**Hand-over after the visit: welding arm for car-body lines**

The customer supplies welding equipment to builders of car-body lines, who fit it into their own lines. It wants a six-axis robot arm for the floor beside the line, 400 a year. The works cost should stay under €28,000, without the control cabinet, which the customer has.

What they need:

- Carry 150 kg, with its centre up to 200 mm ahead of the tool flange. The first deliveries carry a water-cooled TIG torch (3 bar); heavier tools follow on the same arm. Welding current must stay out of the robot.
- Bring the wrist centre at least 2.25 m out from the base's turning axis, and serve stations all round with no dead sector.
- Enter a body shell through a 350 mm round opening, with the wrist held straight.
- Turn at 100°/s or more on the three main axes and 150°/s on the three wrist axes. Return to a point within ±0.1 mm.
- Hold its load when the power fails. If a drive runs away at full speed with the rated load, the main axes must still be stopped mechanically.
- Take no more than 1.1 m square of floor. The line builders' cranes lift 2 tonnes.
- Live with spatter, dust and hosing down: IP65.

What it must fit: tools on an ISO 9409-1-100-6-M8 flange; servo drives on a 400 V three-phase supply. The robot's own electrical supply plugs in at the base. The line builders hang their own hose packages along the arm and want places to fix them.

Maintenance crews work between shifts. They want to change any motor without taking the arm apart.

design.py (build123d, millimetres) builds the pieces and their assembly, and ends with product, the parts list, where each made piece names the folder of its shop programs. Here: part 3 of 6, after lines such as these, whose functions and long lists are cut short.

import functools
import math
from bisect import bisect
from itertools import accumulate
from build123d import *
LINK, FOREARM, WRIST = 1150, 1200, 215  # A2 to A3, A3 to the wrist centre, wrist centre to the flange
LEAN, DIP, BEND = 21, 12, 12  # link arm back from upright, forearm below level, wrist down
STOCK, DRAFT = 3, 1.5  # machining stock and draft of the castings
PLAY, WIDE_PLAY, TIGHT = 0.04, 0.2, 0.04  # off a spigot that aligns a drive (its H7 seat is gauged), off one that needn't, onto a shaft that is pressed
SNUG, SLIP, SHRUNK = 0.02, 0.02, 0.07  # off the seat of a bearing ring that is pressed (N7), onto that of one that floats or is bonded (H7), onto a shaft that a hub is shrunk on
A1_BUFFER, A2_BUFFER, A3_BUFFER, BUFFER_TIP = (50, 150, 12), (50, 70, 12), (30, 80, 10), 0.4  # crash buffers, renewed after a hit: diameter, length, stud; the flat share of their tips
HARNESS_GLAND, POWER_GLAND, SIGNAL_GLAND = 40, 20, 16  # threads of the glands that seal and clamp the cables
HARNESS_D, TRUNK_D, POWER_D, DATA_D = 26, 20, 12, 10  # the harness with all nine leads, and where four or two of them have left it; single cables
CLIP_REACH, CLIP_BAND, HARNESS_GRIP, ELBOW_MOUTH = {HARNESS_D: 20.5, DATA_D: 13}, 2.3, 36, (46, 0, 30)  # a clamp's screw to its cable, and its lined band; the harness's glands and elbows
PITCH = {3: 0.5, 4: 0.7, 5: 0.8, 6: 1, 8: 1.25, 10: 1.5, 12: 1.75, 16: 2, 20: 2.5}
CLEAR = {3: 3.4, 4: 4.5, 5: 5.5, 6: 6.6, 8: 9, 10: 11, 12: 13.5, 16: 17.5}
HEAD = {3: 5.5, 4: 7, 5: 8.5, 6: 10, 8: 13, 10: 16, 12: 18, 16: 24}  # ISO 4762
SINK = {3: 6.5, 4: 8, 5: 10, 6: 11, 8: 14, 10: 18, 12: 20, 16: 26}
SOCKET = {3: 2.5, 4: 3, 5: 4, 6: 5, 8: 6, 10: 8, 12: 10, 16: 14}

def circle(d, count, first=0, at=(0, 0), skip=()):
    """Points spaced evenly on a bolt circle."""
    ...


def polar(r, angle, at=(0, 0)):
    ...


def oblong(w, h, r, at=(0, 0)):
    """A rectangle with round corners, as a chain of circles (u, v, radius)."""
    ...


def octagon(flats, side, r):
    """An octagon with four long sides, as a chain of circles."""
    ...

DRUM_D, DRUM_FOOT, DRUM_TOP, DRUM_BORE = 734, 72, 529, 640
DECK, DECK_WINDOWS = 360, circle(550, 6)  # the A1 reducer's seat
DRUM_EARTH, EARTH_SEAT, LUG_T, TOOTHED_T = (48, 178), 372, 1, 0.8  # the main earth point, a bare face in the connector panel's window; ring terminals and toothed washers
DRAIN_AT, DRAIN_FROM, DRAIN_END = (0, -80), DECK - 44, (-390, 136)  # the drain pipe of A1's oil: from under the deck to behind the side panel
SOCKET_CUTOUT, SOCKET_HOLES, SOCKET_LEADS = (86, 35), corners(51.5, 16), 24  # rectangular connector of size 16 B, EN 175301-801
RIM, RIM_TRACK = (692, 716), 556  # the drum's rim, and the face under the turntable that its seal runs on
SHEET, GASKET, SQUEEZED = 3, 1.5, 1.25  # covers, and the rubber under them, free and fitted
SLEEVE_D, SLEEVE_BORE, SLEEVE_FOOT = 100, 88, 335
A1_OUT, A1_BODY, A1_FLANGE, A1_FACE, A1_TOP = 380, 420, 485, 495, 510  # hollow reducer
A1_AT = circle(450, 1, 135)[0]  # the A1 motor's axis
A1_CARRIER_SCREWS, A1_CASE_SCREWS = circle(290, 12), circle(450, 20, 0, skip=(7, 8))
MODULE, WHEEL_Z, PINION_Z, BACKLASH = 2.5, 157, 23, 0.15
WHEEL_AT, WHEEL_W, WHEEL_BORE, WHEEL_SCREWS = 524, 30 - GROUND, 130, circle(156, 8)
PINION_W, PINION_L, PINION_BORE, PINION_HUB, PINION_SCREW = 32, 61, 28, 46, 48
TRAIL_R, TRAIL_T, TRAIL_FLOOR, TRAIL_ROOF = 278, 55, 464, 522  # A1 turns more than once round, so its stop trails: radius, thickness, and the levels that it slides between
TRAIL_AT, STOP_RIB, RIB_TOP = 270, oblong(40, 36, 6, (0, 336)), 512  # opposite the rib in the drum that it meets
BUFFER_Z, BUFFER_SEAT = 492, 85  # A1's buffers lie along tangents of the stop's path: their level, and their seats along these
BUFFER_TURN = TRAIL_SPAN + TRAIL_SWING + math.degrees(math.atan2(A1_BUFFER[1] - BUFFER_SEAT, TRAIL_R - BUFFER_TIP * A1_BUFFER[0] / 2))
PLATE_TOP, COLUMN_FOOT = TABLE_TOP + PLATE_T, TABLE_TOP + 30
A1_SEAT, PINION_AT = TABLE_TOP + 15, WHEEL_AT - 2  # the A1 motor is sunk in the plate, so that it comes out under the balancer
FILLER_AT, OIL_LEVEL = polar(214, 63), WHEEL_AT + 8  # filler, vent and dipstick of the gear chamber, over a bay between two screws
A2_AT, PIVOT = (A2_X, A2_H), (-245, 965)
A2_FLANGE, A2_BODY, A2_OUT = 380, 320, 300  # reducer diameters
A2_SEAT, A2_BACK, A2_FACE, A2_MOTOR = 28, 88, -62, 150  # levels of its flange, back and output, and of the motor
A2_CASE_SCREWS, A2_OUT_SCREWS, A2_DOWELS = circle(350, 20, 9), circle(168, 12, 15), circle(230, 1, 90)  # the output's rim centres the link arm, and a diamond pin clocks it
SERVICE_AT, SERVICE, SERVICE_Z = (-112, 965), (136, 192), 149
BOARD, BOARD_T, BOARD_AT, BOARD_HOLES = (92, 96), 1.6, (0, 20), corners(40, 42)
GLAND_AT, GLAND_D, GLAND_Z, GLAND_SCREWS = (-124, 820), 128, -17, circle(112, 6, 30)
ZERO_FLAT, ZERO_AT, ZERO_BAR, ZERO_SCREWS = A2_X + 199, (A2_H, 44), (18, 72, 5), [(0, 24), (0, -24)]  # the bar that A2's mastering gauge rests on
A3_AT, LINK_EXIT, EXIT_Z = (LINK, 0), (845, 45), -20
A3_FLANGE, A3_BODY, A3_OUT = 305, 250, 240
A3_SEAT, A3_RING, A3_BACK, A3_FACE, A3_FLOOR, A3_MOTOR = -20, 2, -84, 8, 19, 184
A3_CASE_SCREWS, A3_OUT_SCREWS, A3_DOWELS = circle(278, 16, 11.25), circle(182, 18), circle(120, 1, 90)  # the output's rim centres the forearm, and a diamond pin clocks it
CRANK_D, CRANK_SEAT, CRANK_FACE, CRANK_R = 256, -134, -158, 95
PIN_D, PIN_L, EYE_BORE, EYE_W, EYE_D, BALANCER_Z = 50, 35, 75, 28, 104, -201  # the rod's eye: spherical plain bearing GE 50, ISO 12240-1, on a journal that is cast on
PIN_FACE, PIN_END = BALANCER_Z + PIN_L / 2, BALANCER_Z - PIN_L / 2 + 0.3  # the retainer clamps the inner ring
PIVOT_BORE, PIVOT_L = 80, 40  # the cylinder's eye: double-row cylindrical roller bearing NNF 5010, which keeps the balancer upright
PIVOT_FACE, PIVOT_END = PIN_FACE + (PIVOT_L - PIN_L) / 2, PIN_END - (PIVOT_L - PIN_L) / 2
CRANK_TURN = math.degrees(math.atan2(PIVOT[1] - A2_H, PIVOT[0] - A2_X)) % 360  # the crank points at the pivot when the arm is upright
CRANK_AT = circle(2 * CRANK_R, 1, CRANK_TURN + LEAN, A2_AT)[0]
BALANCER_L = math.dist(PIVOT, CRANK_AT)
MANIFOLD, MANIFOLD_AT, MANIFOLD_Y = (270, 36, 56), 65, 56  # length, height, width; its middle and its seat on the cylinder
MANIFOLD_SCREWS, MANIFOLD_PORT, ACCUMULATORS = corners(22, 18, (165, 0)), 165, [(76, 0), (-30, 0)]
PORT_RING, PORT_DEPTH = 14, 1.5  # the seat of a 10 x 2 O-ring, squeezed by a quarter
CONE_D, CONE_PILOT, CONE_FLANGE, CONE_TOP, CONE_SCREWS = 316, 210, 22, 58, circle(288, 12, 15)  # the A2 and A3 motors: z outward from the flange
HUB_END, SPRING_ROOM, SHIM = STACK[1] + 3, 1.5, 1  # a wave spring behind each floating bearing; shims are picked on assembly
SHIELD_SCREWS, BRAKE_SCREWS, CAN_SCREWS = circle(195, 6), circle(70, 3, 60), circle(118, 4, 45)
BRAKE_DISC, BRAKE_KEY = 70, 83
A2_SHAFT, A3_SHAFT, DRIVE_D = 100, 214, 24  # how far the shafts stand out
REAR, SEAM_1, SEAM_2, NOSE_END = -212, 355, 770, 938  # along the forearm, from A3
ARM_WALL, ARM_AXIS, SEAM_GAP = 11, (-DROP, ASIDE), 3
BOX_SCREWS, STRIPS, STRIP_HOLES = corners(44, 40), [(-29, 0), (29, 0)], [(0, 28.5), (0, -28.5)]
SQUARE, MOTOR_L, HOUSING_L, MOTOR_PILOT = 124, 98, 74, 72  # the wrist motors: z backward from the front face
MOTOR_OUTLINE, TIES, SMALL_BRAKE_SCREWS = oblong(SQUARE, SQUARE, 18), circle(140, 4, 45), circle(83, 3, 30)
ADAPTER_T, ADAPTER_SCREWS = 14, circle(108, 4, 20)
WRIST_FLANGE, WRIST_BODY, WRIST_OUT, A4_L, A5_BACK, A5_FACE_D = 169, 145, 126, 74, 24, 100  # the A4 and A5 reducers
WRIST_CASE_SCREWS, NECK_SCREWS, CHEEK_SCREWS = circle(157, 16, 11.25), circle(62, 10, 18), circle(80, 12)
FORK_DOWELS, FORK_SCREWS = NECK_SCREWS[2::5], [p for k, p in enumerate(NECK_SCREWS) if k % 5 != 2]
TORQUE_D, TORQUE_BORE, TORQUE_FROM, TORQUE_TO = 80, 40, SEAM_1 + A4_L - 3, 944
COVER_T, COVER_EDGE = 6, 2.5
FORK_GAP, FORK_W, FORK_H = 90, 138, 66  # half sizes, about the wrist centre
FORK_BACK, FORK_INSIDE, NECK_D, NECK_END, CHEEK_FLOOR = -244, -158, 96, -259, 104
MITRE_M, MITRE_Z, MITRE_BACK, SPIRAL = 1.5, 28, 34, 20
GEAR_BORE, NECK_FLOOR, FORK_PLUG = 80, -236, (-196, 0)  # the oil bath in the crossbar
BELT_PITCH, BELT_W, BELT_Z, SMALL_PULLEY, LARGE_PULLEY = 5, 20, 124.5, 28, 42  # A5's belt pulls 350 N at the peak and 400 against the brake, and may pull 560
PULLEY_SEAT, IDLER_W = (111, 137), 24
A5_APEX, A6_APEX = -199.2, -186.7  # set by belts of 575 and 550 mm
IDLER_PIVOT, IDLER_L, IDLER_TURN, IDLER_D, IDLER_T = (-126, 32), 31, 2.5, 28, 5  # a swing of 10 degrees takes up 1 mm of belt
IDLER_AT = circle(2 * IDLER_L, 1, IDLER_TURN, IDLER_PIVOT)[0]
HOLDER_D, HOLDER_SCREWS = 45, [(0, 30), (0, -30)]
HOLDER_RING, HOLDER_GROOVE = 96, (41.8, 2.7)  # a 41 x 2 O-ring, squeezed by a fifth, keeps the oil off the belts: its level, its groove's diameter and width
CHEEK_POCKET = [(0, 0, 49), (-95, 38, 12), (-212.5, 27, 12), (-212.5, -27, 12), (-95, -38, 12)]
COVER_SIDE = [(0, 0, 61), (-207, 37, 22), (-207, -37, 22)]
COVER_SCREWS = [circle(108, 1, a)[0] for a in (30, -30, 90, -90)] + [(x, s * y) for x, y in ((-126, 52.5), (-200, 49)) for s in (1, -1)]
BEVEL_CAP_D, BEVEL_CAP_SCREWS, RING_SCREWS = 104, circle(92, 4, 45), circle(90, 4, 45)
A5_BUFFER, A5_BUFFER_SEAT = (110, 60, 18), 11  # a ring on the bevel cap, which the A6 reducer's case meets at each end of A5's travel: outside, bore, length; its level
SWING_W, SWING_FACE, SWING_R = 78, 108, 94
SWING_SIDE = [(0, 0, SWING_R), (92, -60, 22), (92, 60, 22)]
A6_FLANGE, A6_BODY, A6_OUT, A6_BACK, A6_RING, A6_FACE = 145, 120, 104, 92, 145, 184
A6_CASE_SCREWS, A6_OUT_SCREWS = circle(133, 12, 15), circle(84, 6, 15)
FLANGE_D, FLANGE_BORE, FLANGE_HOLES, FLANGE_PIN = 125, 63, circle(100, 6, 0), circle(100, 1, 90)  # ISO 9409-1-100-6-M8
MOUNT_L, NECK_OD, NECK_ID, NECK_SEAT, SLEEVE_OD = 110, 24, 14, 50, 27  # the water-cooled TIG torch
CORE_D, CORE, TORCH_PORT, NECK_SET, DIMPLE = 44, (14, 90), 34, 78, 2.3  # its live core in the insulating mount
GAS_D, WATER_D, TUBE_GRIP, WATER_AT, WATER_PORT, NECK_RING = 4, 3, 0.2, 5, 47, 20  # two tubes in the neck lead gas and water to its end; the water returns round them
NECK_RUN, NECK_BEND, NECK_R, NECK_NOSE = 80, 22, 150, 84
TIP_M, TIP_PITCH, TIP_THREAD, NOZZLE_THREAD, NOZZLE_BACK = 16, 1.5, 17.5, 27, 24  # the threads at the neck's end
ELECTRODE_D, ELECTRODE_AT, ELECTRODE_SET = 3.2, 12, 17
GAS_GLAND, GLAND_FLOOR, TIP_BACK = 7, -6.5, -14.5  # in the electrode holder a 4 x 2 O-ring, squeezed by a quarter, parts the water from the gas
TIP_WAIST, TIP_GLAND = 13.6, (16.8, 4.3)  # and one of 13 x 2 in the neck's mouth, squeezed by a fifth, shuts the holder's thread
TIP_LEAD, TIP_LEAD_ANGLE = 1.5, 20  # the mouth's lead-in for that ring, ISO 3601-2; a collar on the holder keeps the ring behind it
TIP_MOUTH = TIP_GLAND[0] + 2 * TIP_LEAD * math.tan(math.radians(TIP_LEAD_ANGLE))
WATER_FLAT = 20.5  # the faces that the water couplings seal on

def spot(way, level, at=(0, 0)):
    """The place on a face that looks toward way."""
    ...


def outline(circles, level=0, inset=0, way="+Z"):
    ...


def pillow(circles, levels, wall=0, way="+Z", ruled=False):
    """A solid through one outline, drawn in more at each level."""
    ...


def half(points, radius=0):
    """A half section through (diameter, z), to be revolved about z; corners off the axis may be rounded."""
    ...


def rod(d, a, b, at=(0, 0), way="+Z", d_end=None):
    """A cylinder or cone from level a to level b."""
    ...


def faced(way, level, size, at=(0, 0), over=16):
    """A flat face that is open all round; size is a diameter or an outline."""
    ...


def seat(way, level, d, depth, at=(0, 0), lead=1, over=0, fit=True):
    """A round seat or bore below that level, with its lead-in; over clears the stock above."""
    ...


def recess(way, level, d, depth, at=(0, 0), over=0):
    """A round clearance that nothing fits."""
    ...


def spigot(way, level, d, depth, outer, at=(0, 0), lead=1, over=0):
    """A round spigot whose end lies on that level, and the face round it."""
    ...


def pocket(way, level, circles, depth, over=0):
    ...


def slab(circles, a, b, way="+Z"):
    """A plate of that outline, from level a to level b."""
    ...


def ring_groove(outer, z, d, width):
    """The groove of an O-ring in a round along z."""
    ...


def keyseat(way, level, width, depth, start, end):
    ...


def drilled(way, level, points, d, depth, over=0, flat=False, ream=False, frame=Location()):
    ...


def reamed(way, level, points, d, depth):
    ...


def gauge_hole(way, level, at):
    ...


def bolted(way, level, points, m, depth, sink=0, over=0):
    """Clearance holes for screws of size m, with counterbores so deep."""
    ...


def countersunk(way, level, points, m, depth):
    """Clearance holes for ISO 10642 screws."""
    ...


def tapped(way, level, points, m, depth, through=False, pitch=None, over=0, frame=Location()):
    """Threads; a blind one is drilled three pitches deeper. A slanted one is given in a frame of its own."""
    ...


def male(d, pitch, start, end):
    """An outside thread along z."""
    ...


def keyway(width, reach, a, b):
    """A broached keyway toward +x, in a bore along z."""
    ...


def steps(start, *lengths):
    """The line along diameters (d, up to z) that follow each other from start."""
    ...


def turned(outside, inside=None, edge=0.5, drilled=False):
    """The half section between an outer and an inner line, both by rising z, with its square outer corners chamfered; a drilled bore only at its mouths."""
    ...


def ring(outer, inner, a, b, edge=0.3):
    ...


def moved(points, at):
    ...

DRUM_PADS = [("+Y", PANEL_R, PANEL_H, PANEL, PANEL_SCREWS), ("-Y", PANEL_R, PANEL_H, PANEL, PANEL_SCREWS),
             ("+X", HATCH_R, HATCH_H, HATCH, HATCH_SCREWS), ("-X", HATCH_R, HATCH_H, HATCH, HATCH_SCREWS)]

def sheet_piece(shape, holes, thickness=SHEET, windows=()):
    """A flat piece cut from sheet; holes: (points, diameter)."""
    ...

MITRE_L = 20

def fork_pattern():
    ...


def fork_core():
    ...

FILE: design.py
def make_fork():
    with BuildPart() as fork:
        add(fork_pattern())
        add(fork_core(), mode=Mode.SUBTRACT)
        faced("-X", NECK_END, NECK_D + 20, over=8)
        spigot("-X", NECK_END, NECK_D - 2 * PLAY, FORK_BACK - NECK_END, NECK_D + 16, lead=0.5)
        seat("-X", NECK_END, TORQUE_D + PLAY, 3, lead=0.5)
        bolted("-X", NECK_END + 3, FORK_SCREWS, 10, 25)
        reamed("-X", NECK_END + 3, FORK_DOWELS, 8, 11)
        recess("+X", FORK_INSIDE, BEVEL_CAP_D + 2, 0, over=8)
        seat("+X", FORK_INSIDE, GEAR_BORE, FORK_INSIDE - NECK_FLOOR, lead=0.5)
        seat("+X", NECK_FLOOR, 42 - SNUG, 12, lead=0.5)
        seat("+X", NECK_FLOOR - 12, 35, 9, lead=0.5)
        tapped("+X", FORK_INSIDE, BEVEL_CAP_SCREWS, 5, 11)
        for way, s, apex in (("+Z", 1, A5_APEX), ("-Z", -1, A6_APEX)):
            faced(way, s * FORK_W, oblong(340, 160, 4, (-90, 0)), over=6)
            pocket(way, s * FORK_W, CHEEK_POCKET, FORK_W - CHEEK_FLOOR)
            seat(way, s * CHEEK_FLOOR, HOLDER_D, CHEEK_FLOOR - 26, (apex, 0), 0.5)
            seat(way, s * CHEEK_FLOOR, HOLDER_D, CHEEK_FLOOR - FORK_GAP + 4, lead=0.5)
            tapped(way, s * CHEEK_FLOOR, moved(HOLDER_SCREWS, (apex, 0)), 5, 12)
            tapped(way, s * CHEEK_FLOOR, [(IDLER_PIVOT[0], s * IDLER_PIVOT[1])], 5, 9.6)
            tapped(way, s * FORK_W, COVER_SCREWS, 4, 9)
        bolted("+Z", CHEEK_FLOOR, CHEEK_SCREWS, 8, CHEEK_FLOOR - FORK_GAP + 4)
        tapped("-Z", -CHEEK_FLOOR, HOLDER_SCREWS, 5, CHEEK_FLOOR - FORK_GAP + 4, True)
        pocket("+Y", FORK_H, oblong(230, 2 * FORK_GAP, 22, (-22, 0)), FORK_H + A5_FACE_D / 2 + 0.5, 2)  # the whole seat of the A5 reducer, in one cut
        pocket("-Y", -FORK_H, oblong(230.6, 2 * FORK_GAP + 0.6, 22.3, (-22, 0)), FORK_H - A5_FACE_D / 2, 2)
        recess("-Y", 2 - FORK_H, 24, 0, FORK_PLUG, 3)
        tapped("-Y", 2 - FORK_H, [FORK_PLUG], 16, FORK_H - GEAR_BORE / 2, True, 1.5)
        gauge_hole("-Y", -FORK_H, (-226, 0))
        gauge_hole("-Y", 1 - FORK_H, (0, -112))
    return fork.part


def make_neck_ring():
    """Spreads the neck screws' heads over the casting, and keeps the bearing in."""
    return sheet_piece(GEAR_BORE - 1, [(FORK_SCREWS, CLEAR[10]), ([(0, 0)], 38)])


def make_wrist_collar():
    with BuildPart() as collar:
        revolve(turned([(108, 0), (108, 5), (103, 7.5), (103, 9.5), (108, 12), (108, 17)], steps(0, (NECK_D, 17))), Axis.Z)
    return collar.part


def make_bevel_cap():
    with BuildPart() as cap:
        revolve(turned([*steps(-4, (GEAR_BORE - PLAY, 0), (BEVEL_CAP_D, 7)), (84, A5_BUFFER_SEAT), *steps(A5_BUFFER_SEAT, (A5_BUFFER[1] - WIDE_PLAY, 18)), (0, 18)],
                       steps(-4, (52, 6.5), (22 + SLIP, 13.5), (18, 15.5)) + [(0, 15.5)]), Axis.Z)
        drilled("+Z", 11, BEVEL_CAP_SCREWS, SINK[5], 5.5, 1, flat=True)
        bolted("+Z", 5.5, BEVEL_CAP_SCREWS, 5, 5.5)
    return cap.part


def make_cheek_cover():
    with BuildPart() as cover:
        slab(COVER_SIDE, 0, COVER_T)
        chamfer(cover.edges().group_by(Axis.Z)[-1], COVER_EDGE)
        countersunk("+Z", COVER_T, COVER_SCREWS, 4, COVER_T)
    return cover.part


def make_bevel_holder():
    start, end = MITRE_BACK + 1, CHEEK_FLOOR + 6
    with BuildPart() as holder:
        revolve(turned(steps(start, (HOLDER_D - 0.02, CHEEK_FLOOR), (74, end)), steps(start, (28 + SLIP, start + 8), (24, end - 8 - SPRING_ROOM), (28 + SLIP, end))), Axis.Z)
        ring_groove(HOLDER_D, HOLDER_RING, *HOLDER_GROOVE)
        for s in (1, -1):
            pocket("+Z", end, oblong(24, 80, 10, (s * 35, 0)), end - CHEEK_FLOOR)
        countersunk("+Z", end, HOLDER_SCREWS, 5, end - CHEEK_FLOOR)
    return holder.part


def make_bevel_shaft():
    with BuildPart() as shaft:
        revolve(turned(steps(MITRE_BACK - MITRE_L + 1, (11.98, MITRE_BACK), (12.01, MITRE_BACK + 9), (15, CHEEK_FLOOR - 2), (12.01, PULLEY_SEAT[0]), (11.98, PULLEY_SEAT[1])), edge=0.3), Axis.Z)
        for z in (MITRE_BACK - 9, BELT_Z):
            keyseat("+X", 6, 4, 2.5, (0, z - 5), (0, z + 5))
    return shaft.part


def make_a5_input_shaft():
    with BuildPart() as shaft:
        revolve(turned(steps(50, (11.98, 78), (12.01, PULLEY_SEAT[0]), (11.98, PULLEY_SEAT[1])), edge=0.3), Axis.Z)
        for z in (60, BELT_Z):
            keyseat("+X", 6, 4, 2.5, (0, z - 5), (0, z + 5))
    return shaft.part


def make_pilot_bush():
    start = FORK_GAP - 5
    with BuildPart() as bush:
        revolve(turned(steps(start, (HOLDER_D - 0.02, FORK_GAP), (HOLDER_D + SHRUNK, CHEEK_FLOOR), (52, CHEEK_FLOOR + 6)), steps(start, (24, CHEEK_FLOOR - 2), (28 + SLIP, CHEEK_FLOOR + 6))), Axis.Z)
    return bush.part


def make_idler_arm():
    """Swings a roller onto the back of a belt; its one screw clamps it there."""
    top, roller = BELT_Z - CHEEK_FLOOR + IDLER_W / 2, (IDLER_L, 0)
    with BuildPart() as arm:
        slab([(0, 0, 8), (*roller, 10)], 0, top)
        spigot("+Z", top, 12 - PLAY, IDLER_W, 84, roller, 0.5)
        spigot("+Z", top - IDLER_W, 16, top - IDLER_W - IDLER_T, 84, roller, 0)
        bolted("+Z", IDLER_T, [(0, 0)], 5, IDLER_T)
    return arm.part


@functools.cache
def swing_housing_pattern():
    with BuildPart() as pattern:
        for s in (1, -1):
            add(pillow(SWING_SIDE, [(0, 0), (s * 66, 1.7), (s * 76, 3), (s * (SWING_W + STOCK), 5)], ruled=True))
        add(Solid.revolve(half([(0, 70), (84, 70), (72, 100), (44, 110), (0, 112)], 8), 360, Axis.Z).rotate(Axis.Y, -90))
    return pattern.part


def swing_housing_core():
    with BuildPart() as core:
        add(pillow([(0, 0, SWING_R - 15), (66, -52, 16), (66, 52, 16)], [(-62, 8), (-54, 0), (22, 0), (32, 12)], ruled=True))
        revolve(half([(0, -120), (44, -120), (48, -80), (48, 20), (WRIST_BODY - 8, 20), (WRIST_BODY - 8, 82), (WRIST_BODY - 12, 125), (0, 125)]), Axis.Z)
        add([rod(52, -65, -100, way="+X", d_end=24), rod(56, 60, A6_BACK + 2, way="+X"), rod(A6_BODY - 8, A6_BACK + 2, 160, way="+X")])
    return core.part

def make_swing_housing():
    with BuildPart() as swing:
        add(swing_housing_pattern())
        add(swing_housing_core(), mode=Mode.SUBTRACT)
        faced("+Z", SWING_W, oblong(230, 200, 4, (15, 0)), over=6)
        recess("+Z", SWING_W, WRIST_FLANGE + 1, 16)
        seat("+Z", SWING_W - 16, WRIST_BODY, SWING_W - 15 - A5_BACK)
        tapped("+Z", SWING_W - 16, WRIST_CASE_SCREWS, 6, 18)
        faced("-Z", -SWING_W, oblong(230, 200, 4, (15, 0)), over=6)
        seat("-Z", -SWING_W, 68 - SNUG, 12, lead=0.5)
        recess("-Z", -SWING_W + 12, 56, 5)
        tapped("-Z", -SWING_W, RING_SCREWS, 4, 9)
        faced("+X", SWING_FACE, oblong(180, 180, 4))
        seat("+X", SWING_FACE, A6_BODY, SWING_FACE - A6_BACK + 1)
        tapped("+X", SWING_FACE, A6_CASE_SCREWS, 6, 16)
        gauge_hole("-Z", -SWING_W, (98, 0))
        recess("-Y", 2 - SWING_R, 24, 0, over=3)  # the oil plug's seat
        tapped("-Y", 2 - SWING_R, [(0, 0)], 16, 14, True, 1.5)
        gauge_hole("-Y", 1 - SWING_R, (0, -45))
    return swing.part


def make_trunnion_ring():
    with BuildPart() as trunnion:
        revolve(turned(steps(0, (112, 11)), steps(0, (58, 2), (62, 11))), Axis.Z)
        countersunk("+Z", 11, RING_SCREWS, 4, 11)
    return trunnion.part


def make_tool_flange():
    with BuildPart() as flange:
        revolve(turned(steps(A6_FACE - 4, (A6_OUT + 10, WRIST - 21), (FLANGE_D - 0.03, WRIST)), steps(A6_FACE - 4, (A6_OUT + 0.02, A6_FACE), (40, WRIST - 8), (FLANGE_BORE, WRIST)), 1), Axis.Z)
        bolted("+Z", WRIST, A6_OUT_SCREWS, 8, WRIST - A6_FACE, 15)
        tapped("+Z", WRIST, FLANGE_HOLES, 8, 14)
        reamed("+Z", WRIST, FLANGE_PIN, 8, 10)
        gauge_hole("-Y", -FLANGE_D / 2, (0, WRIST - 10))
    return flange.part


# ================================================================ torch
def make_torch_mount():
    """Of laminate, so that no welding current reaches the robot's bearings."""
    side = [*steps(-6, (FLANGE_BORE - PLAY, 0), (FLANGE_D - 2, 8), (78, 50)), (70, 54), (70, 56), (84, 63), *steps(63, (84, 70), (60, 92))[1:], (46, MOUNT_L)]
    with BuildPart() as mount:
        revolve(turned(side, steps(-6, (CORE_D, CORE[1]), (SLEEVE_OD + 1, MOUNT_L)), 1, drilled=True), Axis.Z)
        bolted("-Z", 0, FLANGE_HOLES, 8, 8)
        reamed("-Z", 0, FLANGE_PIN, 8, 8)
        drilled("+X", 30, [(0, NECK_SET)], CLEAR[8], 9)
        recess("-X", -39, 36, 27, (0, TORCH_PORT))
        for way, s in (("+Y", 1), ("-Y", -1)):
            drilled(way, s * 39, [(0, WATER_PORT)], 14, 19)
    return mount.part


def make_torch_core():
    """Leads current and gas from the socket to the neck, and the cooling water there and back."""
    butt = MOUNT_L - NECK_SEAT
    floor = butt - PORT_DEPTH
    with BuildPart() as core:
        revolve(turned([(0, CORE[0]), *steps(CORE[0], (CORE_D - 0.1, CORE[1]))],
                       [(0, floor), *steps(floor, (NECK_RING, butt), (NECK_OD + 0.1, CORE[1]))], 1, drilled=True), Axis.Z)
        recess("-X", -17, 36, 0, (0, TORCH_PORT), 5)
        tapped("-X", -17, [(0, TORCH_PORT)], 16, 12.5, pitch=1.5)
        tapped("+X", CORE_D / 2, [(0, NECK_SET)], 8, 11, True)
        drilled("+Z", floor, [(0, 0)], GAS_D - TUBE_GRIP, floor - TORCH_PORT + 3)
        drilled("+Z", floor, [(0, WATER_AT), (0, -WATER_AT)], WATER_D - TUBE_GRIP, floor - WATER_PORT + 3)
        for way, s in (("+Y", 1), ("-Y", -1)):
            recess(way, s * WATER_FLAT, 18, 0, (0, WATER_PORT), 2)
            tapped(way, s * WATER_FLAT, [(0, WATER_PORT)], 8, 8, pitch=1)
            drilled(way, s * (WATER_FLAT - 11), [(0, WATER_PORT)], 2.4, WATER_FLAT - 11.5 - WATER_AT)
    return core.part


def neck_path(start=0, short=0):
    """The neck's middle line, from start to so much short of its end."""
    turn = math.radians(NECK_BEND)
    a = Vector(0, 0, NECK_RUN)
    on_arc = lambda t: a + Vector(-NECK_R * (1 - math.cos(t)), 0, NECK_R * math.sin(t))
    tip = on_arc(turn) + Vector(-math.sin(turn), 0, math.cos(turn)) * (NECK_NOSE - short)
    return Wire([Edge.make_line((0, 0, start), a), Edge.make_three_point_arc(a, on_arc(turn / 2), on_arc(turn)), Edge.make_line(on_arc(turn), tip)])


def neck_tube(outer, inner, start=0, short=0):
    with BuildPart() as tube:
        with BuildSketch(Plane.XY.offset(start)):
            Circle(outer / 2)
            Circle(inner / 2, mode=Mode.SUBTRACT)
        sweep(path=neck_path(start, short))
    return tube.part


def make_torch_neck():
    tip = Pos(neck_path() @ 1) * Rot(0, -NECK_BEND, 0)
    with BuildPart() as neck:
        add(neck_tube(NECK_OD, NECK_ID))
        add(Solid.make_cylinder(TIP_M / 2, TIP_THREAD, Plane(neck_path() @ 1, z_dir=-(neck_path() % 1))), mode=Mode.SUBTRACT)
        drilled("+Z", 0, [(0, 0)], *TIP_GLAND, frame=tip)
        add(tip * rod(TIP_MOUTH, 0, -TIP_LEAD, d_end=TIP_GLAND[0]), mode=Mode.SUBTRACT)
        drilled("+X", NECK_OD / 2, [(0, NECK_SET - MOUNT_L + NECK_SEAT)], 5.6, DIMPLE)  # the set screw's dog point clocks the neck
    return neck.part


def make_electrode_holder():
    groove = [(TIP_M, -TIP_LEAD - 6), *steps(-TIP_LEAD - 3.5, (TIP_WAIST, -TIP_LEAD), (TIP_GLAND[0] - WIDE_PLAY, 0))]
    with BuildPart() as holder:
        revolve(turned([(TIP_M, TIP_BACK), *groove, (20, 0), (20, 2), (16, 4), (16, 22), (8, 28), (8, 48)],
                       steps(TIP_BACK, (GAS_GLAND, GLAND_FLOOR), (GAS_D + 0.2, ELECTRODE_AT), (ELECTRODE_D + 0.1, 48)), drilled=True), Axis.Z)
        male(TIP_M, TIP_PITCH, TIP_BACK, -TIP_LEAD - 4)
        tapped("-Z", TIP_BACK, [(0, 0)], 8, GLAND_FLOOR - TIP_BACK - 3, pitch=1)  # for the ring that keeps the O-ring in
        for way, s in (("+X", 1), ("-X", -1)):
            drilled(way, s * 8, [(0, 8)], 3, 7)  # gas ports, and for a tommy bar
        tapped("+X", 8, [(0, ELECTRODE_SET)], 4, 9.5)
    return holder.part


# ================================================================ bought parts
def revolved(*sections):
    with BuildPart() as part:
        for section_ in sections:
            revolve(section_, Axis.Z)
    return part.part


def hexagon(flats, a, b):
    return Solid.extrude(Face(Wire.make_polygon([(x, y, a) for x, y in circle(flats / math.cos(math.pi / 6), 6)])), (0, 0, b - a))


def cap_screw(m, length):  # ISO 4762
    with BuildPart() as screw:
        revolve(half([(0, -length), (m - 1, -length), (m, 0.5 - length), (m, 0), (HEAD[m], 0), (HEAD[m], 0.9 * m), (HEAD[m] - 0.2 * m, m), (0, m)]), Axis.Z)
        add(hexagon(SOCKET[m], 0.45 * m, m), mode=Mode.SUBTRACT)
    return screw.part


def sunk_screw(m, length):  # ISO 10642
    with BuildPart() as screw:
        revolve(half([(0, -length), (m - 1, -length), (m, 0.5 - length), (m, -0.62 * m), (2.24 * m, 0), (0, 0)]), Axis.Z)
        add(hexagon(SOCKET[m] - 0.8, -0.45 * m, 0), mode=Mode.SUBTRACT)
    return screw.part


def set_screw(m, length):  # ISO 4026
    with BuildPart() as screw:
        add(rod(m, -length, 0))
        add(hexagon(m / 2, -m / 2, 0), mode=Mode.SUBTRACT)
    return screw.part


def nut(m, flats, height):  # ISO 4032
    with BuildPart() as part:
        add(hexagon(flats, 0, height))
        add(rod(m, 0, height), mode=Mode.SUBTRACT)
    return part.part


def dowel(d, length):  # ISO 2338
    return revolved(turned(steps(0, (d, length))))


def diamond_pin(d, shank, head):
    """A round p6 shank below z = 0, for an H7 hole, and a g6 head that bears on two lands, toward +x and -x, and is free along y."""
    land = d / 4
    flank = math.sqrt(d ** 2 - land ** 2) / 2 * math.sin(math.radians(30)) + land / 2 * math.cos(math.radians(30))
    with BuildPart() as pin:
        revolve(turned(steps(-shank, (d + SNUG, 0), (d - SLIP, head)), edge=1), Axis.Z)
        with BuildSketch():
            for first in (60, 120):
                with PolarLocations(flank, 2, first):
                    Rectangle(d, 2 * d, align=(Align.MIN, Align.CENTER))
        extrude(amount=head, mode=Mode.SUBTRACT)
    return pin.part


def key(width, height, length):  # DIN 6885 A, lying along z on the floor x = 0
    with BuildPart() as part:
        extrude(outline([(0, s * (length - width) / 2, width / 2) for s in (1, -1)], way="+X"), height, dir=(1, 0, 0))
    return part.part


def bearing_ring(bore, outside, width, outer):
    """A ring of a sealed ball bearing; the outer one includes balls and seals."""
    race, split, lip = (bore + share * (outside - bore) for share in (0.2, 0.32, 0.68))
    if not outer:
        return revolved(turned(steps(0, (split, 0.3 * width), (race, 0.7 * width), (split, width)), steps(0, (bore, width)), 0.3))
    balls = ((split + 0.1, 0.3 * width + 0.03), (race + 0.1, 0.7 * width - 0.03), (split + 0.1, width - 0.4))
    return revolved(turned(steps(0, (outside, width)), steps(0, (lip, 0.4), *balls, (lip, width)), 0.3))


def lip_seal(shaft, outside, width):  # DIN 3760 A
    return revolved(half([(outside + 0.2, 0), (outside + 0.2, width), (outside - 3, width), (outside - 3, 1.5), (shaft + 3, 1.5), (shaft + 2.5, width - 1), (shaft, width - 2), (shaft + 1, 0)]))


def make_rim_seal():
    inner, outer = RIM
    channel = [(inner - 5, 3), (inner - 5, -12), (inner - 0.5, -12), (inner, 0), (outer, 0), (outer + 0.5, -12), (outer + 5, -12), (outer + 5, 3)]
    tip = RIM_TRACK + 1 - DRUM_TOP  # the lip is bent 1 by its track
    return revolved(half([(d, DRUM_TOP + z) for d, z in channel + [(outer - 6, 4), (outer + 8, tip), (outer + 4, tip), (outer - 13, 4)]]))


def o_ring(bore, cord):
    with BuildPart() as part:
        Torus((bore + cord) / 2, cord / 2)
    return part.part


def screw_plug(m):  # DIN 908
    with BuildPart() as plug:
        revolve(turned(steps(-12, (m, 0), (m + 5, 3))), Axis.Z)
        add(hexagon(m / 2, -3, 3), mode=Mode.SUBTRACT)
    male(m, 1.5, 0, -12)
    return plug.part


def p_clip(d):
    """Its screw stands at the origin, and the cable runs along y."""
    reach, height = CLIP_REACH[d], d / 2 + CLIP_BAND
    with BuildPart() as clip:
        extrude(outline(oblong(reach + 6, 12, 3, (reach / 2 - 3, 0))), 1.6, dir=(0, 0, 1))
        add(rod(2 * height, -7, 7, (reach, height), "+Y"))
        add([rod(d, -7, 7, (reach, height), "+Y"), rod(5.3, 0, 1.6)], mode=Mode.SUBTRACT)
    return clip.part


def wave_spring(outer, inner, thickness):
    """Three waves, 0.3 higher than the room that it is squeezed into."""
    wave = (SPRING_ROOM + 0.3 - thickness) / 2
    rim = lambda d: Edge.make_spline([(*polar(d / 2, a), wave + wave * math.cos(math.radians(3 * a))) for a in range(0, 360, 10)], periodic=True)
    with BuildPart() as spring:
        extrude(Face.make_surface_from_curves(rim(inner), rim(outer)), thickness, dir=(0, 0, 1))
    return spring.part


def locknut(m, flats, height):
    with BuildPart() as part:
        add(hexagon(flats, 0, height))
        tapped("+Z", height, [(0, 0)], m, height, True, 1.5)
    return part.part


def crash_buffer(d, length, m):
    """A steel tube that folds at an even force, between a base with a stud and a cap; its inside is left out"""
    stud = m + 4
    male(m, PITCH[m], 0, -stud)
    return revolved(turned([*steps(-stud, (m, 0), (d, length - 0.16 * d)), (BUFFER_TIP * d, length)]))


def make_breather():
    """The groove in its dipstick marks the oil's level."""
    mark = OIL_LEVEL - COLUMN_FOOT
    with BuildPart() as plug:
        revolve(turned(steps(mark - 14, (4, mark - 0.5), (3, mark + 0.5), (4, -12), (16, 0), (21, 2), (14, 14), (22, 22))), Axis.Z)
        add(hexagon(17, 2, 10))
    male(16, 1.5, 0, -12)
    return plug.part


def make_drain_pipe():
    """Its stud stands at the origin, and its mouth looks toward -y."""
    run, drop = DRAIN_END[0] - DRAIN_AT[1], DRAIN_END[1] - DRAIN_FROM
    with BuildPart() as pipe:
        with BuildLine(Plane.YZ) as way:
            FilletPolyline((0, 0), (0, drop), (run + 20, drop), radius=45)
        with BuildSketch():
            Circle(7)
            Circle(5, mode=Mode.SUBTRACT)
        sweep(path=way.wire())
        add([rod(16, 0, 13) - rod(10, 0, 13), hexagon(22, -24, 0) - rod(12, -24, 0), spot("+Y", run, (0, drop)) * (hexagon(24, 0, 26) - rod(12, 0, 26))])
        tapped("-Y", run, [(0, drop)], 16, 15, pitch=1.5)
    male(16, 1.5, 0, 13)
    return pipe.part


def make_harness_elbow():
    """It grips the conduit at its mouth; the leads pass its bend singly."""
    reach, _, height = ELBOW_MOUTH
    with BuildPart() as elbow:
        with BuildLine(Plane.XZ) as way:
            FilletPolyline((0, -8), (0, height), (reach, height), radius=24)
        with BuildSketch(Plane.XY.offset(-8)):
            Circle(17)
            Circle(HARNESS_D / 2, mode=Mode.SUBTRACT)
        sweep(path=way.wire())
        add([rod(HARNESS_GLAND, -8, 0) - rod(30, -8, 0), hexagon(46, 0, 5) - rod(30, 0, 5), rod(42, reach - 16, reach - 1, (0, height), "+X") - rod(30, 0, reach, (0, height), "+X")])
    male(HARNESS_GLAND, 1.5, 0, -8)
    return elbow.part


def make_gland_ring():
    with BuildPart() as part:
        revolve(ring(8, GAS_D + 0.5, -3.5, 0), Axis.Z)
        Box(10, 1.2, 2, mode=Mode.SUBTRACT)
    male(8, 1, 0, -3.5)
    return part.part


def pivot_bearing_ring(outer):
    """A ring of a sealed double-row roller bearing; the outer one is 1 narrower, and includes the rollers."""
    side = PIVOT_L / 2
    if outer:
        return revolved(turned(steps(0.5 - side, (PIVOT_BORE, side - 0.5)), steps(0.5 - side, (62.1, -15.97), (58.05, 15.97), (62.1, side - 0.5)), 0.3))
    return revolved(turned(steps(-side, (62, -16), (58, 16), (62, side)), steps(-side, (PIN_D, side)), 0.3))


def make_dog_screw():  # ISO 4028
    with BuildPart() as screw:
        revolve(turned(steps(-12, (5.5, -8), (8, 0)), edge=0.3), Axis.Z)
        add(hexagon(4, -4, 0), mode=Mode.SUBTRACT)
    male(8, PITCH[8], 0, -8)
    return screw.part


def eye_bearing_ring(outer):
    """A ring of a spherical plain bearing."""
    with BuildPart() as part:
        revolve(ring(EYE_BORE, PIN_D, -EYE_W / 2, EYE_W / 2, 0.5) if outer else ring(EYE_BORE, PIN_D, -PIN_L / 2, PIN_L / 2, 0.5), Axis.Z)
        Sphere(33.05 if outer else 33, mode=Mode.SUBTRACT if outer else Mode.INTERSECT)
    return part.part


def socket(m, pitch, thread, d, height, bore):
    """A round connector or cable gland that screws into a wall."""
    with BuildPart() as part:
        revolve(turned(steps(-thread, (m, 0), (d - 4, height * 0.45), (d, height * 0.8), (d - 5, height)), steps(-thread, (bore, height))), Axis.Z)
        add(hexagon(d - 2, 0, 4) - rod(bore, 0, 4))
    male(m, pitch, 0, -thread)
    return part.part


def seal_groove(d, z):
    """The groove of a 3 mm O-ring in a spigot."""
    add(rod(d + 2, z - 2, z + 2) - rod(d - 4.8, z - 2, z + 2), mode=Mode.SUBTRACT)


def make_a1_case():
    with BuildPart() as case:
        revolve(turned(steps(DECK + 22, (A1_BODY, A1_FACE - 38), (A1_FLANGE, A1_FACE), (A1_BODY - WIDE_PLAY, A1_TOP)), steps(DECK + 22, (A1_OUT + 0.2, 410), (A1_OUT - 30, 480), (A1_OUT + 0.2, A1_TOP)), 1), Axis.Z)
        seal_groove(A1_BODY, A1_FACE + 7)
        tapped("+Z", A1_FACE, A1_CASE_SCREWS, 16, 30)
    return case.part


def make_a1_carrier():
    with BuildPart() as carrier:
        revolve(turned(steps(DECK, (A1_OUT - WIDE_PLAY, 409.9), (A1_OUT - 30.2, 480.1), (A1_OUT - PLAY, A1_TOP)), steps(DECK, (SLEEVE_D + 4, 400), (150.1, 430), (160.1, 450), (150.1, A1_TOP)), 1), Axis.Z)
        bolted("+Z", A1_TOP, A1_CARRIER_SCREWS, 16, A1_TOP - DECK, 17)
    return carrier.part


def make_a1_input():
    with BuildPart() as sleeve:
        revolve(turned(steps(401, (150, 430.1), (160, 449.9), (150, A1_TOP + 1), (178, WHEEL_AT), (WHEEL_BORE - PLAY, WHEEL_AT + 10)), steps(401, (SLEEVE_D + 6, WHEEL_AT + 10))), Axis.Z)
        tapped("+Z", WHEEL_AT, WHEEL_SCREWS, 8, 13, True)
        with PolarLocations(0, 4, 22.5):  # the gear chamber drains through these
            add(rod(6, SLEEVE_D / 2, 92, (0, A1_TOP + 3), "+X"), mode=Mode.SUBTRACT)
    return sleeve.part


def make_a2_case():
    with BuildPart() as case:
        revolve(turned(steps(-12, (A2_BODY, 0), (A2_FLANGE, A2_SEAT), (A2_BODY - PLAY, A2_BACK)), steps(-12, (A2_OUT - 9.8, 0), (A2_OUT - 39.8, 44), (A2_OUT - 9.8, 74), (50.1, A2_BACK)), 1), Axis.Z)
        seal_groove(A2_BODY, A2_SEAT + 12)
        bolted("-Z", 0, A2_CASE_SCREWS, 12, A2_SEAT, 12.5)
    return case.part


def make_a2_output():
    with BuildPart() as output:
        revolve(turned([(0, A2_FACE), *steps(A2_FACE, (A2_OUT - WIDE_PLAY, -12.5), (A2_OUT - 10, -0.1), (A2_OUT - 40, 44.1), (A2_OUT - 10, 73.9))], [(0, 20), *steps(20, (50.1, 50), (60.1, 64), (50.1, 73.9))], 1), Axis.Z)
        tapped("-Z", A2_FACE, A2_OUT_SCREWS, 16, 30)
        reamed("-Z", A2_FACE, A2_DOWELS, 20, 20)
    return output.part


def reducer_input(length):
    """The keyed input of the A2 and A3 reducers; its mouth is at z = 0."""
    with BuildPart() as sleeve:
        revolve(turned([(0, -length), *steps(-length, (50, -37.9), (60, -24.1), (50, 0))], [(0, -42), *steps(-42, (DRIVE_D, 0))]), Axis.Z)
        keyway(8, 15.3, -42, 0)
    return sleeve.part


def make_a3_case():
    with BuildPart() as case:
        revolve(turned([(0, A3_BACK - 12), *steps(A3_BACK - 12, (56, A3_BACK - 6), (134, A3_BACK), (A3_BODY - WIDE_PLAY, A3_SEAT), (A3_FLANGE, A3_RING))],
                       [(0, A3_BACK + 8), *steps(A3_BACK + 8, (228.2, -54), (200.2, -24), (A3_OUT + 0.2, A3_RING))], 1), Axis.Z)
        add([hexagon(13, A3_BACK - 12, A3_BACK - 5).translate((*p, 0)) for p in circle(100, 8)])  # the back cover's bolts
        seal_groove(A3_BODY, A3_SEAT - 12)
        bolted("+Z", A3_RING, A3_CASE_SCREWS, 10, A3_RING - A3_SEAT, 10.5)
    return case.part


def make_a3_output():
    with BuildPart() as output:
        revolve(turned([(0, A3_BACK + 8.1), *steps(A3_BACK + 8.1, (228, -54.1), (200, -23.9), (A3_OUT - PLAY, A3_FACE))], [(0, -55), *steps(-55, (50.1, -32), (60.1, -18), (50.1, A3_FACE))], 1), Axis.Z)
        tapped("+Z", A3_FACE, A3_OUT_SCREWS, 12, 25)
        reamed("+Z", A3_FACE, A3_DOWELS, 12, 15)
    return output.part


def make_a4_case():
    with BuildPart() as case:
        revolve(turned(steps(0, (WRIST_FLANGE, 16), (WRIST_BODY - PLAY, A4_L - 12)), steps(0, (96, 20), (84.1, 36), (WRIST_OUT + 0.1, A4_L - 12))), Axis.Z)
        bolted("-Z", 0, WRIST_CASE_SCREWS, 6, 16, 6.5)
        tapped("-Z", 0, ADAPTER_SCREWS, 6, 11)
    return case.part


def make_a4_output():
    floor = TORQUE_FROM - SEAM_1
    with BuildPart() as output:
        revolve(turned(steps(4, (95.9, 19.9), (84, 36.1), (WRIST_OUT, A4_L)), steps(4, (42.1, 22), (46.1, 32), (42.1, 46), (24, floor), (TORQUE_D, A4_L))), Axis.Z)
        bolted("-Z", 4, FORK_SCREWS, 10, floor - 4, 11)
        reamed("+Z", floor, FORK_DOWELS, 8, 11)
    return output.part


def make_a4_input():
    with BuildPart() as sleeve:
        revolve(turned(steps(4, (42, 22.1), (46, 31.9), (42, 45)), steps(4, (32, 34), (23, 45))), Axis.Z)
        keyway(5, 18.4, 4, 34)
    return sleeve.part


def make_a5_case():
    back, seat_at = A5_BACK, SWING_W - 16
    with BuildPart() as case:
        revolve(turned([(0, back), *steps(back, (WRIST_BODY - PLAY, seat_at), (WRIST_FLANGE, SWING_W))], [(0, back + 4), *steps(back + 4, (100.1, 50), (88.1, 66), (WRIST_OUT + 0.1, SWING_W))]), Axis.Z)
        bolted("+Z", SWING_W, WRIST_CASE_SCREWS, 6, 16, 6.5)
    return case.part


def make_a5_output():
    back = A5_BACK + 4.1
    with BuildPart() as output:
        revolve(turned(steps(back, (100, 49.9), (88, 66.1), (WRIST_OUT, FORK_GAP - 2), (A5_FACE_D, FORK_GAP)), steps(back, (26.1, 56), (32.1, 66), (26.1, FORK_GAP - 6), (HOLDER_D, FORK_GAP))), Axis.Z)
        tapped("+Z", FORK_GAP, CHEEK_SCREWS, 8, 18)
    return output.part


def make_a5_input():
    with BuildPart() as sleeve:
        revolve(turned(steps(A5_BACK + 5, (26, 56.1), (32, 65.9), (26, 76)), steps(A5_BACK + 5, (12, 76))), Axis.Z)
        keyway(4, 7.8, A5_BACK + 5, 76)
    return sleeve.part


def make_a6_case():
    nose = A6_BACK - 40  # carries the input's bearings
    with BuildPart() as case:
        revolve(turned([*steps(nose, (44, A6_BACK), (A6_BODY - PLAY, SWING_FACE), (A6_FLANGE, A6_RING - 8)), (A6_FLANGE - 10, A6_RING)],
                       steps(nose, (24.1, A6_BACK + 4), (100.1, 112), (88.1, 128), (A6_OUT + 0.1, A6_RING))), Axis.Z)
        bolted("+Z", A6_RING, A6_CASE_SCREWS, 6, A6_RING - SWING_FACE, 16)
    return case.part


def make_a6_output():
    back = A6_BACK + 4.1
    with BuildPart() as output:
        revolve(turned([*steps(back, (100, 111.9), (88, 128.1), (A6_OUT, A6_FACE)), (0, A6_FACE)], [*steps(back, (24.1, 102), (30.1, 114), (24.1, 124)), (0, 124)]), Axis.Z)
        tapped("+Z", A6_FACE, A6_OUT_SCREWS, 8, 18)
    return output.part


def make_a6_input():
    with BuildPart() as shaft:
        revolve(turned(steps(MITRE_BACK - MITRE_L + 1, (11.98, MITRE_BACK + SHIM), (18, 50), (24, 102.1), (30, 113.9), (24, 123))), Axis.Z)
        keyseat("+X", 6, 4, 2.5, (0, MITRE_BACK - 14), (0, MITRE_BACK - 4))
    return shaft.part


def make_a1_motor():
    with BuildPart() as motor:
        extrude(outline(oblong(142, 142, 14)), 16, dir=(0, 0, 1))
        extrude(outline(octagon(140, 62, 6), 16), 200, dir=(0, 0, 1))
        revolve(turned(steps(216, (120, 244), (84, 266)), edge=3), Axis.Z)
        add(rod(130 - PLAY, -3.5, 0))
        add([rod(d, 216, 246, at) for d, at in ((26, (0, 56)), (20, (0, -58)))])  # power and resolver sockets
        add([rod(40.1, -3.5, 200), rod(80.1, 30, 170)], mode=Mode.SUBTRACT)
        bolted("+Z", 16, circle(165, 4, 45), 10, 16)
    return motor.part


def make_a1_rotor():
    end = PINION_AT - A1_SEAT
    with BuildPart() as rotor:
        revolve(turned(steps(end, (PINION_BORE - 0.01, end + PINION_L), (40, 30.1), (80, 169.9), (40, 199))), Axis.Z)
        keyseat("+X", PINION_BORE / 2, 8, 4, (0, end + 12), (0, end + 54))
    return rotor.part


def stator(d, gap, stack, heads):
    return revolved(turned(steps(stack[0] - heads, (d - 10, stack[0]), (d, stack[1]), (d - 10, stack[1] + heads)), steps(stack[0] - heads, (gap + 3, stack[0]), (gap, stack[1]), (gap + 3, stack[1] + heads))))


def make_main_brake():
    with BuildPart() as brake:
        revolve(ring(84, 40, CONE_TOP + 2, 88), Axis.Z)
        bolted("+Z", 88, BRAKE_SCREWS, 5, 28, 8)
    return brake.part


def make_main_brake_disc():
    with BuildPart() as disc:
        revolve(turned(steps(BRAKE_DISC, (36, 88.2), (84, 97)), steps(BRAKE_DISC, (22, 97))), Axis.Z)
        keyway(6, 13.8, BRAKE_DISC, 97)
    return disc.part


def make_wrist_brake():
    with BuildPart() as brake:
        revolve(ring(94, 50, 54, HOUSING_L - 3), Axis.Z)
        tapped("+Z", HOUSING_L - 3, SMALL_BRAKE_SCREWS, 4, 11)
    return brake.part


@functools.cache
def mitre_teeth():
    """A right-handed spiral mitre gear without its bore, with its apex at the origin."""
    cone, face, pressure = MITRE_M * MITRE_Z / math.sqrt(2), 9, math.radians(20)
    involute = lambda r: math.tan(a := math.acos(min(cone * math.cos(pressure) / r, 1))) - a
    flank = []
    for rise in (-1.25 * MITRE_M, -0.5 * MITRE_M, 0.25 * MITRE_M, 1.2 * MITRE_M):
        width = (math.pi * MITRE_M / 2 - BACKLASH) / (2 * cone) + involute(cone) - involute(cone + rise)
        flank.append((math.tan(math.pi / 4 + math.atan(rise / cone)), width * math.sqrt(2)))
    gap = flank[::-1] + [(slope, math.tau / MITRE_Z - width) for slope, width in flank]
    twist = lambda z, slope: math.tan(math.radians(SPIRAL)) * math.sqrt(2) * math.log(z * math.hypot(1, slope) / (cone - face / 2))
    cutter = Solid.make_loft([Wire.make_polygon([(*polar(z * slope, math.degrees(t + twist(z, slope))), z) for slope, t in gap]) for z in range(12, 26, 2)])
    at = lambda along, rise: (math.sqrt(2) * (along + rise), (along - rise) / math.sqrt(2))
    toe, front = cone - face, MITRE_BACK - MITRE_L
    blank = [(0, front + 1.8), (at(toe, -1.6)[0], front + 1.8), at(toe, MITRE_M * toe / cone), at(cone, MITRE_M), at(cone, -4), (32, 25), (32, MITRE_BACK), (0, MITRE_BACK)]
    with BuildPart() as gear:
        revolve(half(blank), Axis.Z)
        with PolarLocations(0, MITRE_Z):
            add(cutter, mode=Mode.SUBTRACT)
    return gear.part


def mitre_gear(hand, bore, key_width, keyway_top):
    with BuildPart() as gear:
        add(mitre_teeth() if hand == "right" else mitre_teeth().mirror(Plane.XZ))
        add(rod(bore, 10, MITRE_BACK), mode=Mode.SUBTRACT)
        keyway(key_width, keyway_top, 10, MITRE_BACK)
    return gear.part


def pulley_d(teeth):
    return teeth * BELT_PITCH / math.pi - 1.14  # 5MGT, over the teeth


def pulley(teeth, flanged):
    d, face = pulley_d(teeth), BELT_W / 2 + (1 if flanged else 0.5)
    side = face + 1.5 * flanged
    with BuildPart() as part:
        revolve(turned(steps(-side, (d + 4, -face), (d, face), (d + 4, side)) if flanged else steps(-side, (d, side)), steps(-side, (12, side)), 0.3), Axis.Z)
        add([rod(3.2, -face, face, at) for at in circle(d - 1.1, teeth)], mode=Mode.SUBTRACT)
        keyway(4, 7.8, -side, side)
    return part.part


def belt(apex):  # its teeth are left off
    wheels = [(0, 0, pulley_d(LARGE_PULLEY) / 2), (*IDLER_AT, -IDLER_D / 2 - 1.77), (apex, 0, pulley_d(SMALL_PULLEY) / 2)]
    with BuildPart() as part:
        extrude(outline(wheels, -BELT_W / 2, -1.75), BELT_W, dir=(0, 0, 1))
        extrude(outline(wheels, -BELT_W / 2, -0.02), BELT_W, dir=(0, 0, 1), mode=Mode.SUBTRACT)
    return part.part


def make_balancer_cylinder():
    """Bore 63, along +x from its rear eye; the port pad leads to the rod side."""
    with BuildPart() as cylinder:
        add(rod(EYE_D, 1 - PIVOT_L / 2, PIVOT_L / 2 - 1))
        add(Solid.revolve(half([(0, 44), (70, 44), (82, 52), (82, 205), (88, 205), (88, 236), (70, 244), (0, 244)]), 360, Axis.Z).rotate(Axis.Y, 90))
        extrude(outline(oblong(130, MANIFOLD[2], 6, (135, 0)), 20, way="+Y"), MANIFOLD_Y - 20, dir=(0, 1, 0))
        add([rod(PIVOT_BORE, -30, 30), rod(63, 54, 204, way="+X"), rod(32.1, 200, 250, way="+X")], mode=Mode.SUBTRACT)
        tapped("+Y", MANIFOLD_Y, MANIFOLD_SCREWS, 8, 14)
        drilled("+Y", MANIFOLD_Y, [(MANIFOLD_PORT, 0)], 8, 8)
    return cylinder.part


SHORTEST = math.dist(PIVOT, A2_AT) - CRANK_R  # between the eyes, with the link arm upright
PISTON_AT = round(SHORTEST) - 62  # from the rod's eye to the piston's back


def make_balancer_rod():
    with BuildPart() as piston:
        add([rod(EYE_D, -EYE_W / 2, EYE_W / 2), rod(32, -42, -PISTON_AT + 5, way="+X"), rod(62.9, -PISTON_AT, -PISTON_AT + 26, way="+X")])
        add(rod(EYE_BORE, -30, 30), mode=Mode.SUBTRACT)
    return piston.part


def make_accumulator():
    with BuildPart() as part:
        revolve(half([(0, -13), (20, -13), (20, 0), (36, 0), (36, 10), (80, 14), (100, 30), (100, 166), (84, 180), (36, 184), (36, 192), (0, 192)]), Axis.Z)
        tapped("+Z", 192, [(0, 0)], 12, 12, pitch=1.5)
    male(20, 1.5, 0, -13)
    return part.part


def make_gauge():
    male(12, 1.5, 0, -10)
    return revolved(turned([(0, -10), *steps(-10, (12, 0), (22, 8), (84, 30))], [(0, 28), (76, 28), (76, 30)], 1))


def make_eye_bolt():  # DIN 580 M12
    with BuildPart() as bolt:
        revolve(turned(steps(-20.5, (12, 0), (30, 10))), Axis.Z)
        with Locations(Plane.XZ.shift_origin((0, 0, 26))):
            Torus(21, 6)
    male(12, 1.75, 0, -20.5)
    return bolt.part


def earth_lug(m):  # DIN 46234, for 6 mm2
    with BuildPart() as lug:
        extrude(outline([(0, 0, m / 2 + 2.5), (14, 0, 3)]), LUG_T, dir=(0, 0, 1))
        add(rod(6, 10, 17, (0, 3.2), "+X"))
        add(rod(m + 0.5, 0, LUG_T), mode=Mode.SUBTRACT)
    return lug.part


def make_gas_nozzle():
    with BuildPart() as nozzle:
        revolve(turned([(31, -NOZZLE_BACK), (31, 26), (21, 56)], steps(-NOZZLE_BACK, (22.5, 0), (21, 22)) + [(17, 34), (17, 56)], drilled=True), Axis.Z)
        tapped("-Z", -NOZZLE_BACK, [(0, 0)], NECK_OD, NOZZLE_BACK, True, 1.5)
    return nozzle.part


def make_electrode():
    """Its end is ground to a point."""
    return revolved(half([(0, 0), (ELECTRODE_D, 0), (ELECTRODE_D, 44), (0.4, 50), (0, 50)]))


def angled_plug(m, pitch, thread, d, mouth, bore):
    """A connector that screws into a wall, and swivels toward its lead."""
    reach, _, height = mouth
    with BuildPart() as plug:
        revolve(turned(steps(-thread, (m, 0), (d, height + d / 2)), edge=1), Axis.Z)
        add(rod(d - 3, 0, reach, (0, height), "+X"))
        add([rod(bore, -thread, height), rod(bore, reach - bore, reach, (0, height), "+X")], mode=Mode.SUBTRACT)
    male(m, pitch, 0, -thread)
    return plug.part


def make_motor_socket():
    """A heavy-duty connector of size 16 B for six motors and their brakes, with a clamp for its three cables behind it."""
    with BuildPart() as part:
        extrude(outline(oblong(113, 43, 4)), 5, dir=(0, 0, 1))
        extrude(outline(oblong(93, 43, 4), 5), 23, dir=(0, 0, 1))
        extrude(outline(oblong(84, 34, 3), -46), 46, dir=(0, 0, 1))
        pocket("+Z", 28, oblong(84, 35, 3), 16)
        drilled("+Z", 12, [(u, v) for u in (-32, -21, -10) for v in (-11, 0, 11)], 6, 8)
        drilled("+Z", 12, [(u, v) for u in (3, 11, 19, 27, 35) for v in (-12, -4, 4, 12)], 3.5, 8)
        drilled("-Z", -46, [(0, 0)], TRUNK_D, 30)
        drilled("-Z", -46, [(-SOCKET_LEADS, 0), (SOCKET_LEADS, 0)], POWER_D, 30)
        tapped("+Z", 5, SOCKET_HOLES, 4, 5, True)
    return part.part


def make_data_socket():
    with BuildPart() as part:
        add(socket(20, 1.5, 10, 30, 28, DATA_D))
        revolve(ring(17, DATA_D, -30, -10, 1), Axis.Z)  # its cord grip
    return part.part


def make_water_coupling():
    male(8, 1, 0, -6)
    return revolved(turned(steps(-6, (8, 0), (12, 22), (9, 32)), steps(-6, (4, 32))))

def make_terminal_strip():
    """Eight poles at 6 mm, each with three entries from above."""
    with BuildPart() as strip:
        extrude(outline(oblong(10, 65, 2)), 4, dir=(0, 0, 1))
        Box(30, 49, 22, align=(Align.CENTER, Align.CENTER, Align.MIN))
        drilled("+Z", 22, [(u, 6 * k - 21) for k in range(8) for u in (-10, 0, 10)], 4.5, 12)
        bolted("+Z", 4, STRIP_HOLES, 4, 4)
    return strip.part


def standoff(m, flats, length):
    with BuildPart() as part:
        add(hexagon(flats, 0, length))
        tapped("+Z", length, [(0, 0)], m, length, True)
    return part.part


# ================================================================ where the pieces stand
BASE = Rot(0, 0, -90)
SIDE = Location(Plane((0, 0, 0), x_dir=(0, -1, 0), z_dir=(-1, 0, 0)))
SHOULDER = SIDE * Pos(*A2_AT)
UPPER = SHOULDER * Rot(0, 0, 90 + LEAN)
ELBOW = UPPER * Pos(*A3_AT)
ARM = ELBOW * Rot(0, 0, -90 - LEAN - DIP)
AXIS = ARM * Pos(0, *ARM_AXIS)
FORK = AXIS * Pos(FOREARM, 0)
SWING = FORK * Rot(0, 0, -BEND)
TOOL = SWING * spot("+X", 0)
MOUNT = TOOL * Pos(0, 0, WRIST)
NECK = MOUNT * Pos(0, 0, MOUNT_L - NECK_SEAT)
NOZZLE = NECK * Pos(neck_path() @ 1) * Rot(0, -NECK_BEND, 0)
A1_MOTOR = BASE * Pos(*A1_AT, A1_SEAT) * Rot(0, 0, 135)
PINION = A1_MOTOR * Pos(0, 0, PINION_AT - A1_SEAT)
PADS = [BASE * spot(way, (radius + SQUEEZED) * int(way[0] + "1"), (0, height)) for way, radius, height, *_ in DRUM_PADS]
SERVICE_COVER, GLAND_PLATE = SIDE * spot("+Z", SERVICE_Z + SQUEEZED, SERVICE_AT), SIDE * spot("-Z", GLAND_Z - SQUEEZED, GLAND_AT)
ZERO = SIDE * spot("+X", ZERO_FLAT, ZERO_AT)
RESOLVER_BOARD = SERVICE_COVER * spot("-Z", -15, BOARD_AT)
CRANK = UPPER * Rot(0, 0, CRANK_TURN - 90) * spot("-Z", CRANK_SEAT)
BALANCER = SIDE * Pos(*PIVOT, BALANCER_Z) * Rot(0, 0, math.degrees(math.atan2(CRANK_AT[1] - PIVOT[1], CRANK_AT[0] - PIVOT[0])))
BLOCK = BALANCER * Pos(0, MANIFOLD_Y)
EYES = [BALANCER, BALANCER * Pos(BALANCER_L, 0)]
PINS = [SIDE * spot("-Z", PIVOT_FACE - PIVOT_L, PIVOT), SIDE * spot("-Z", PIN_FACE - PIN_L, CRANK_AT)]
TRAIL = BASE * Rot(0, 0, TRAIL_AT) * Pos(0, 0, TRAIL_FLOOR)
A1_BUFFERS = [BASE * Rot(0, 0, TRAIL_AT + s * BUFFER_TURN) * spot(way, s * BUFFER_SEAT, (TRAIL_R, BUFFER_Z)) for way, s in (("-Y", 1), ("+Y", -1))]
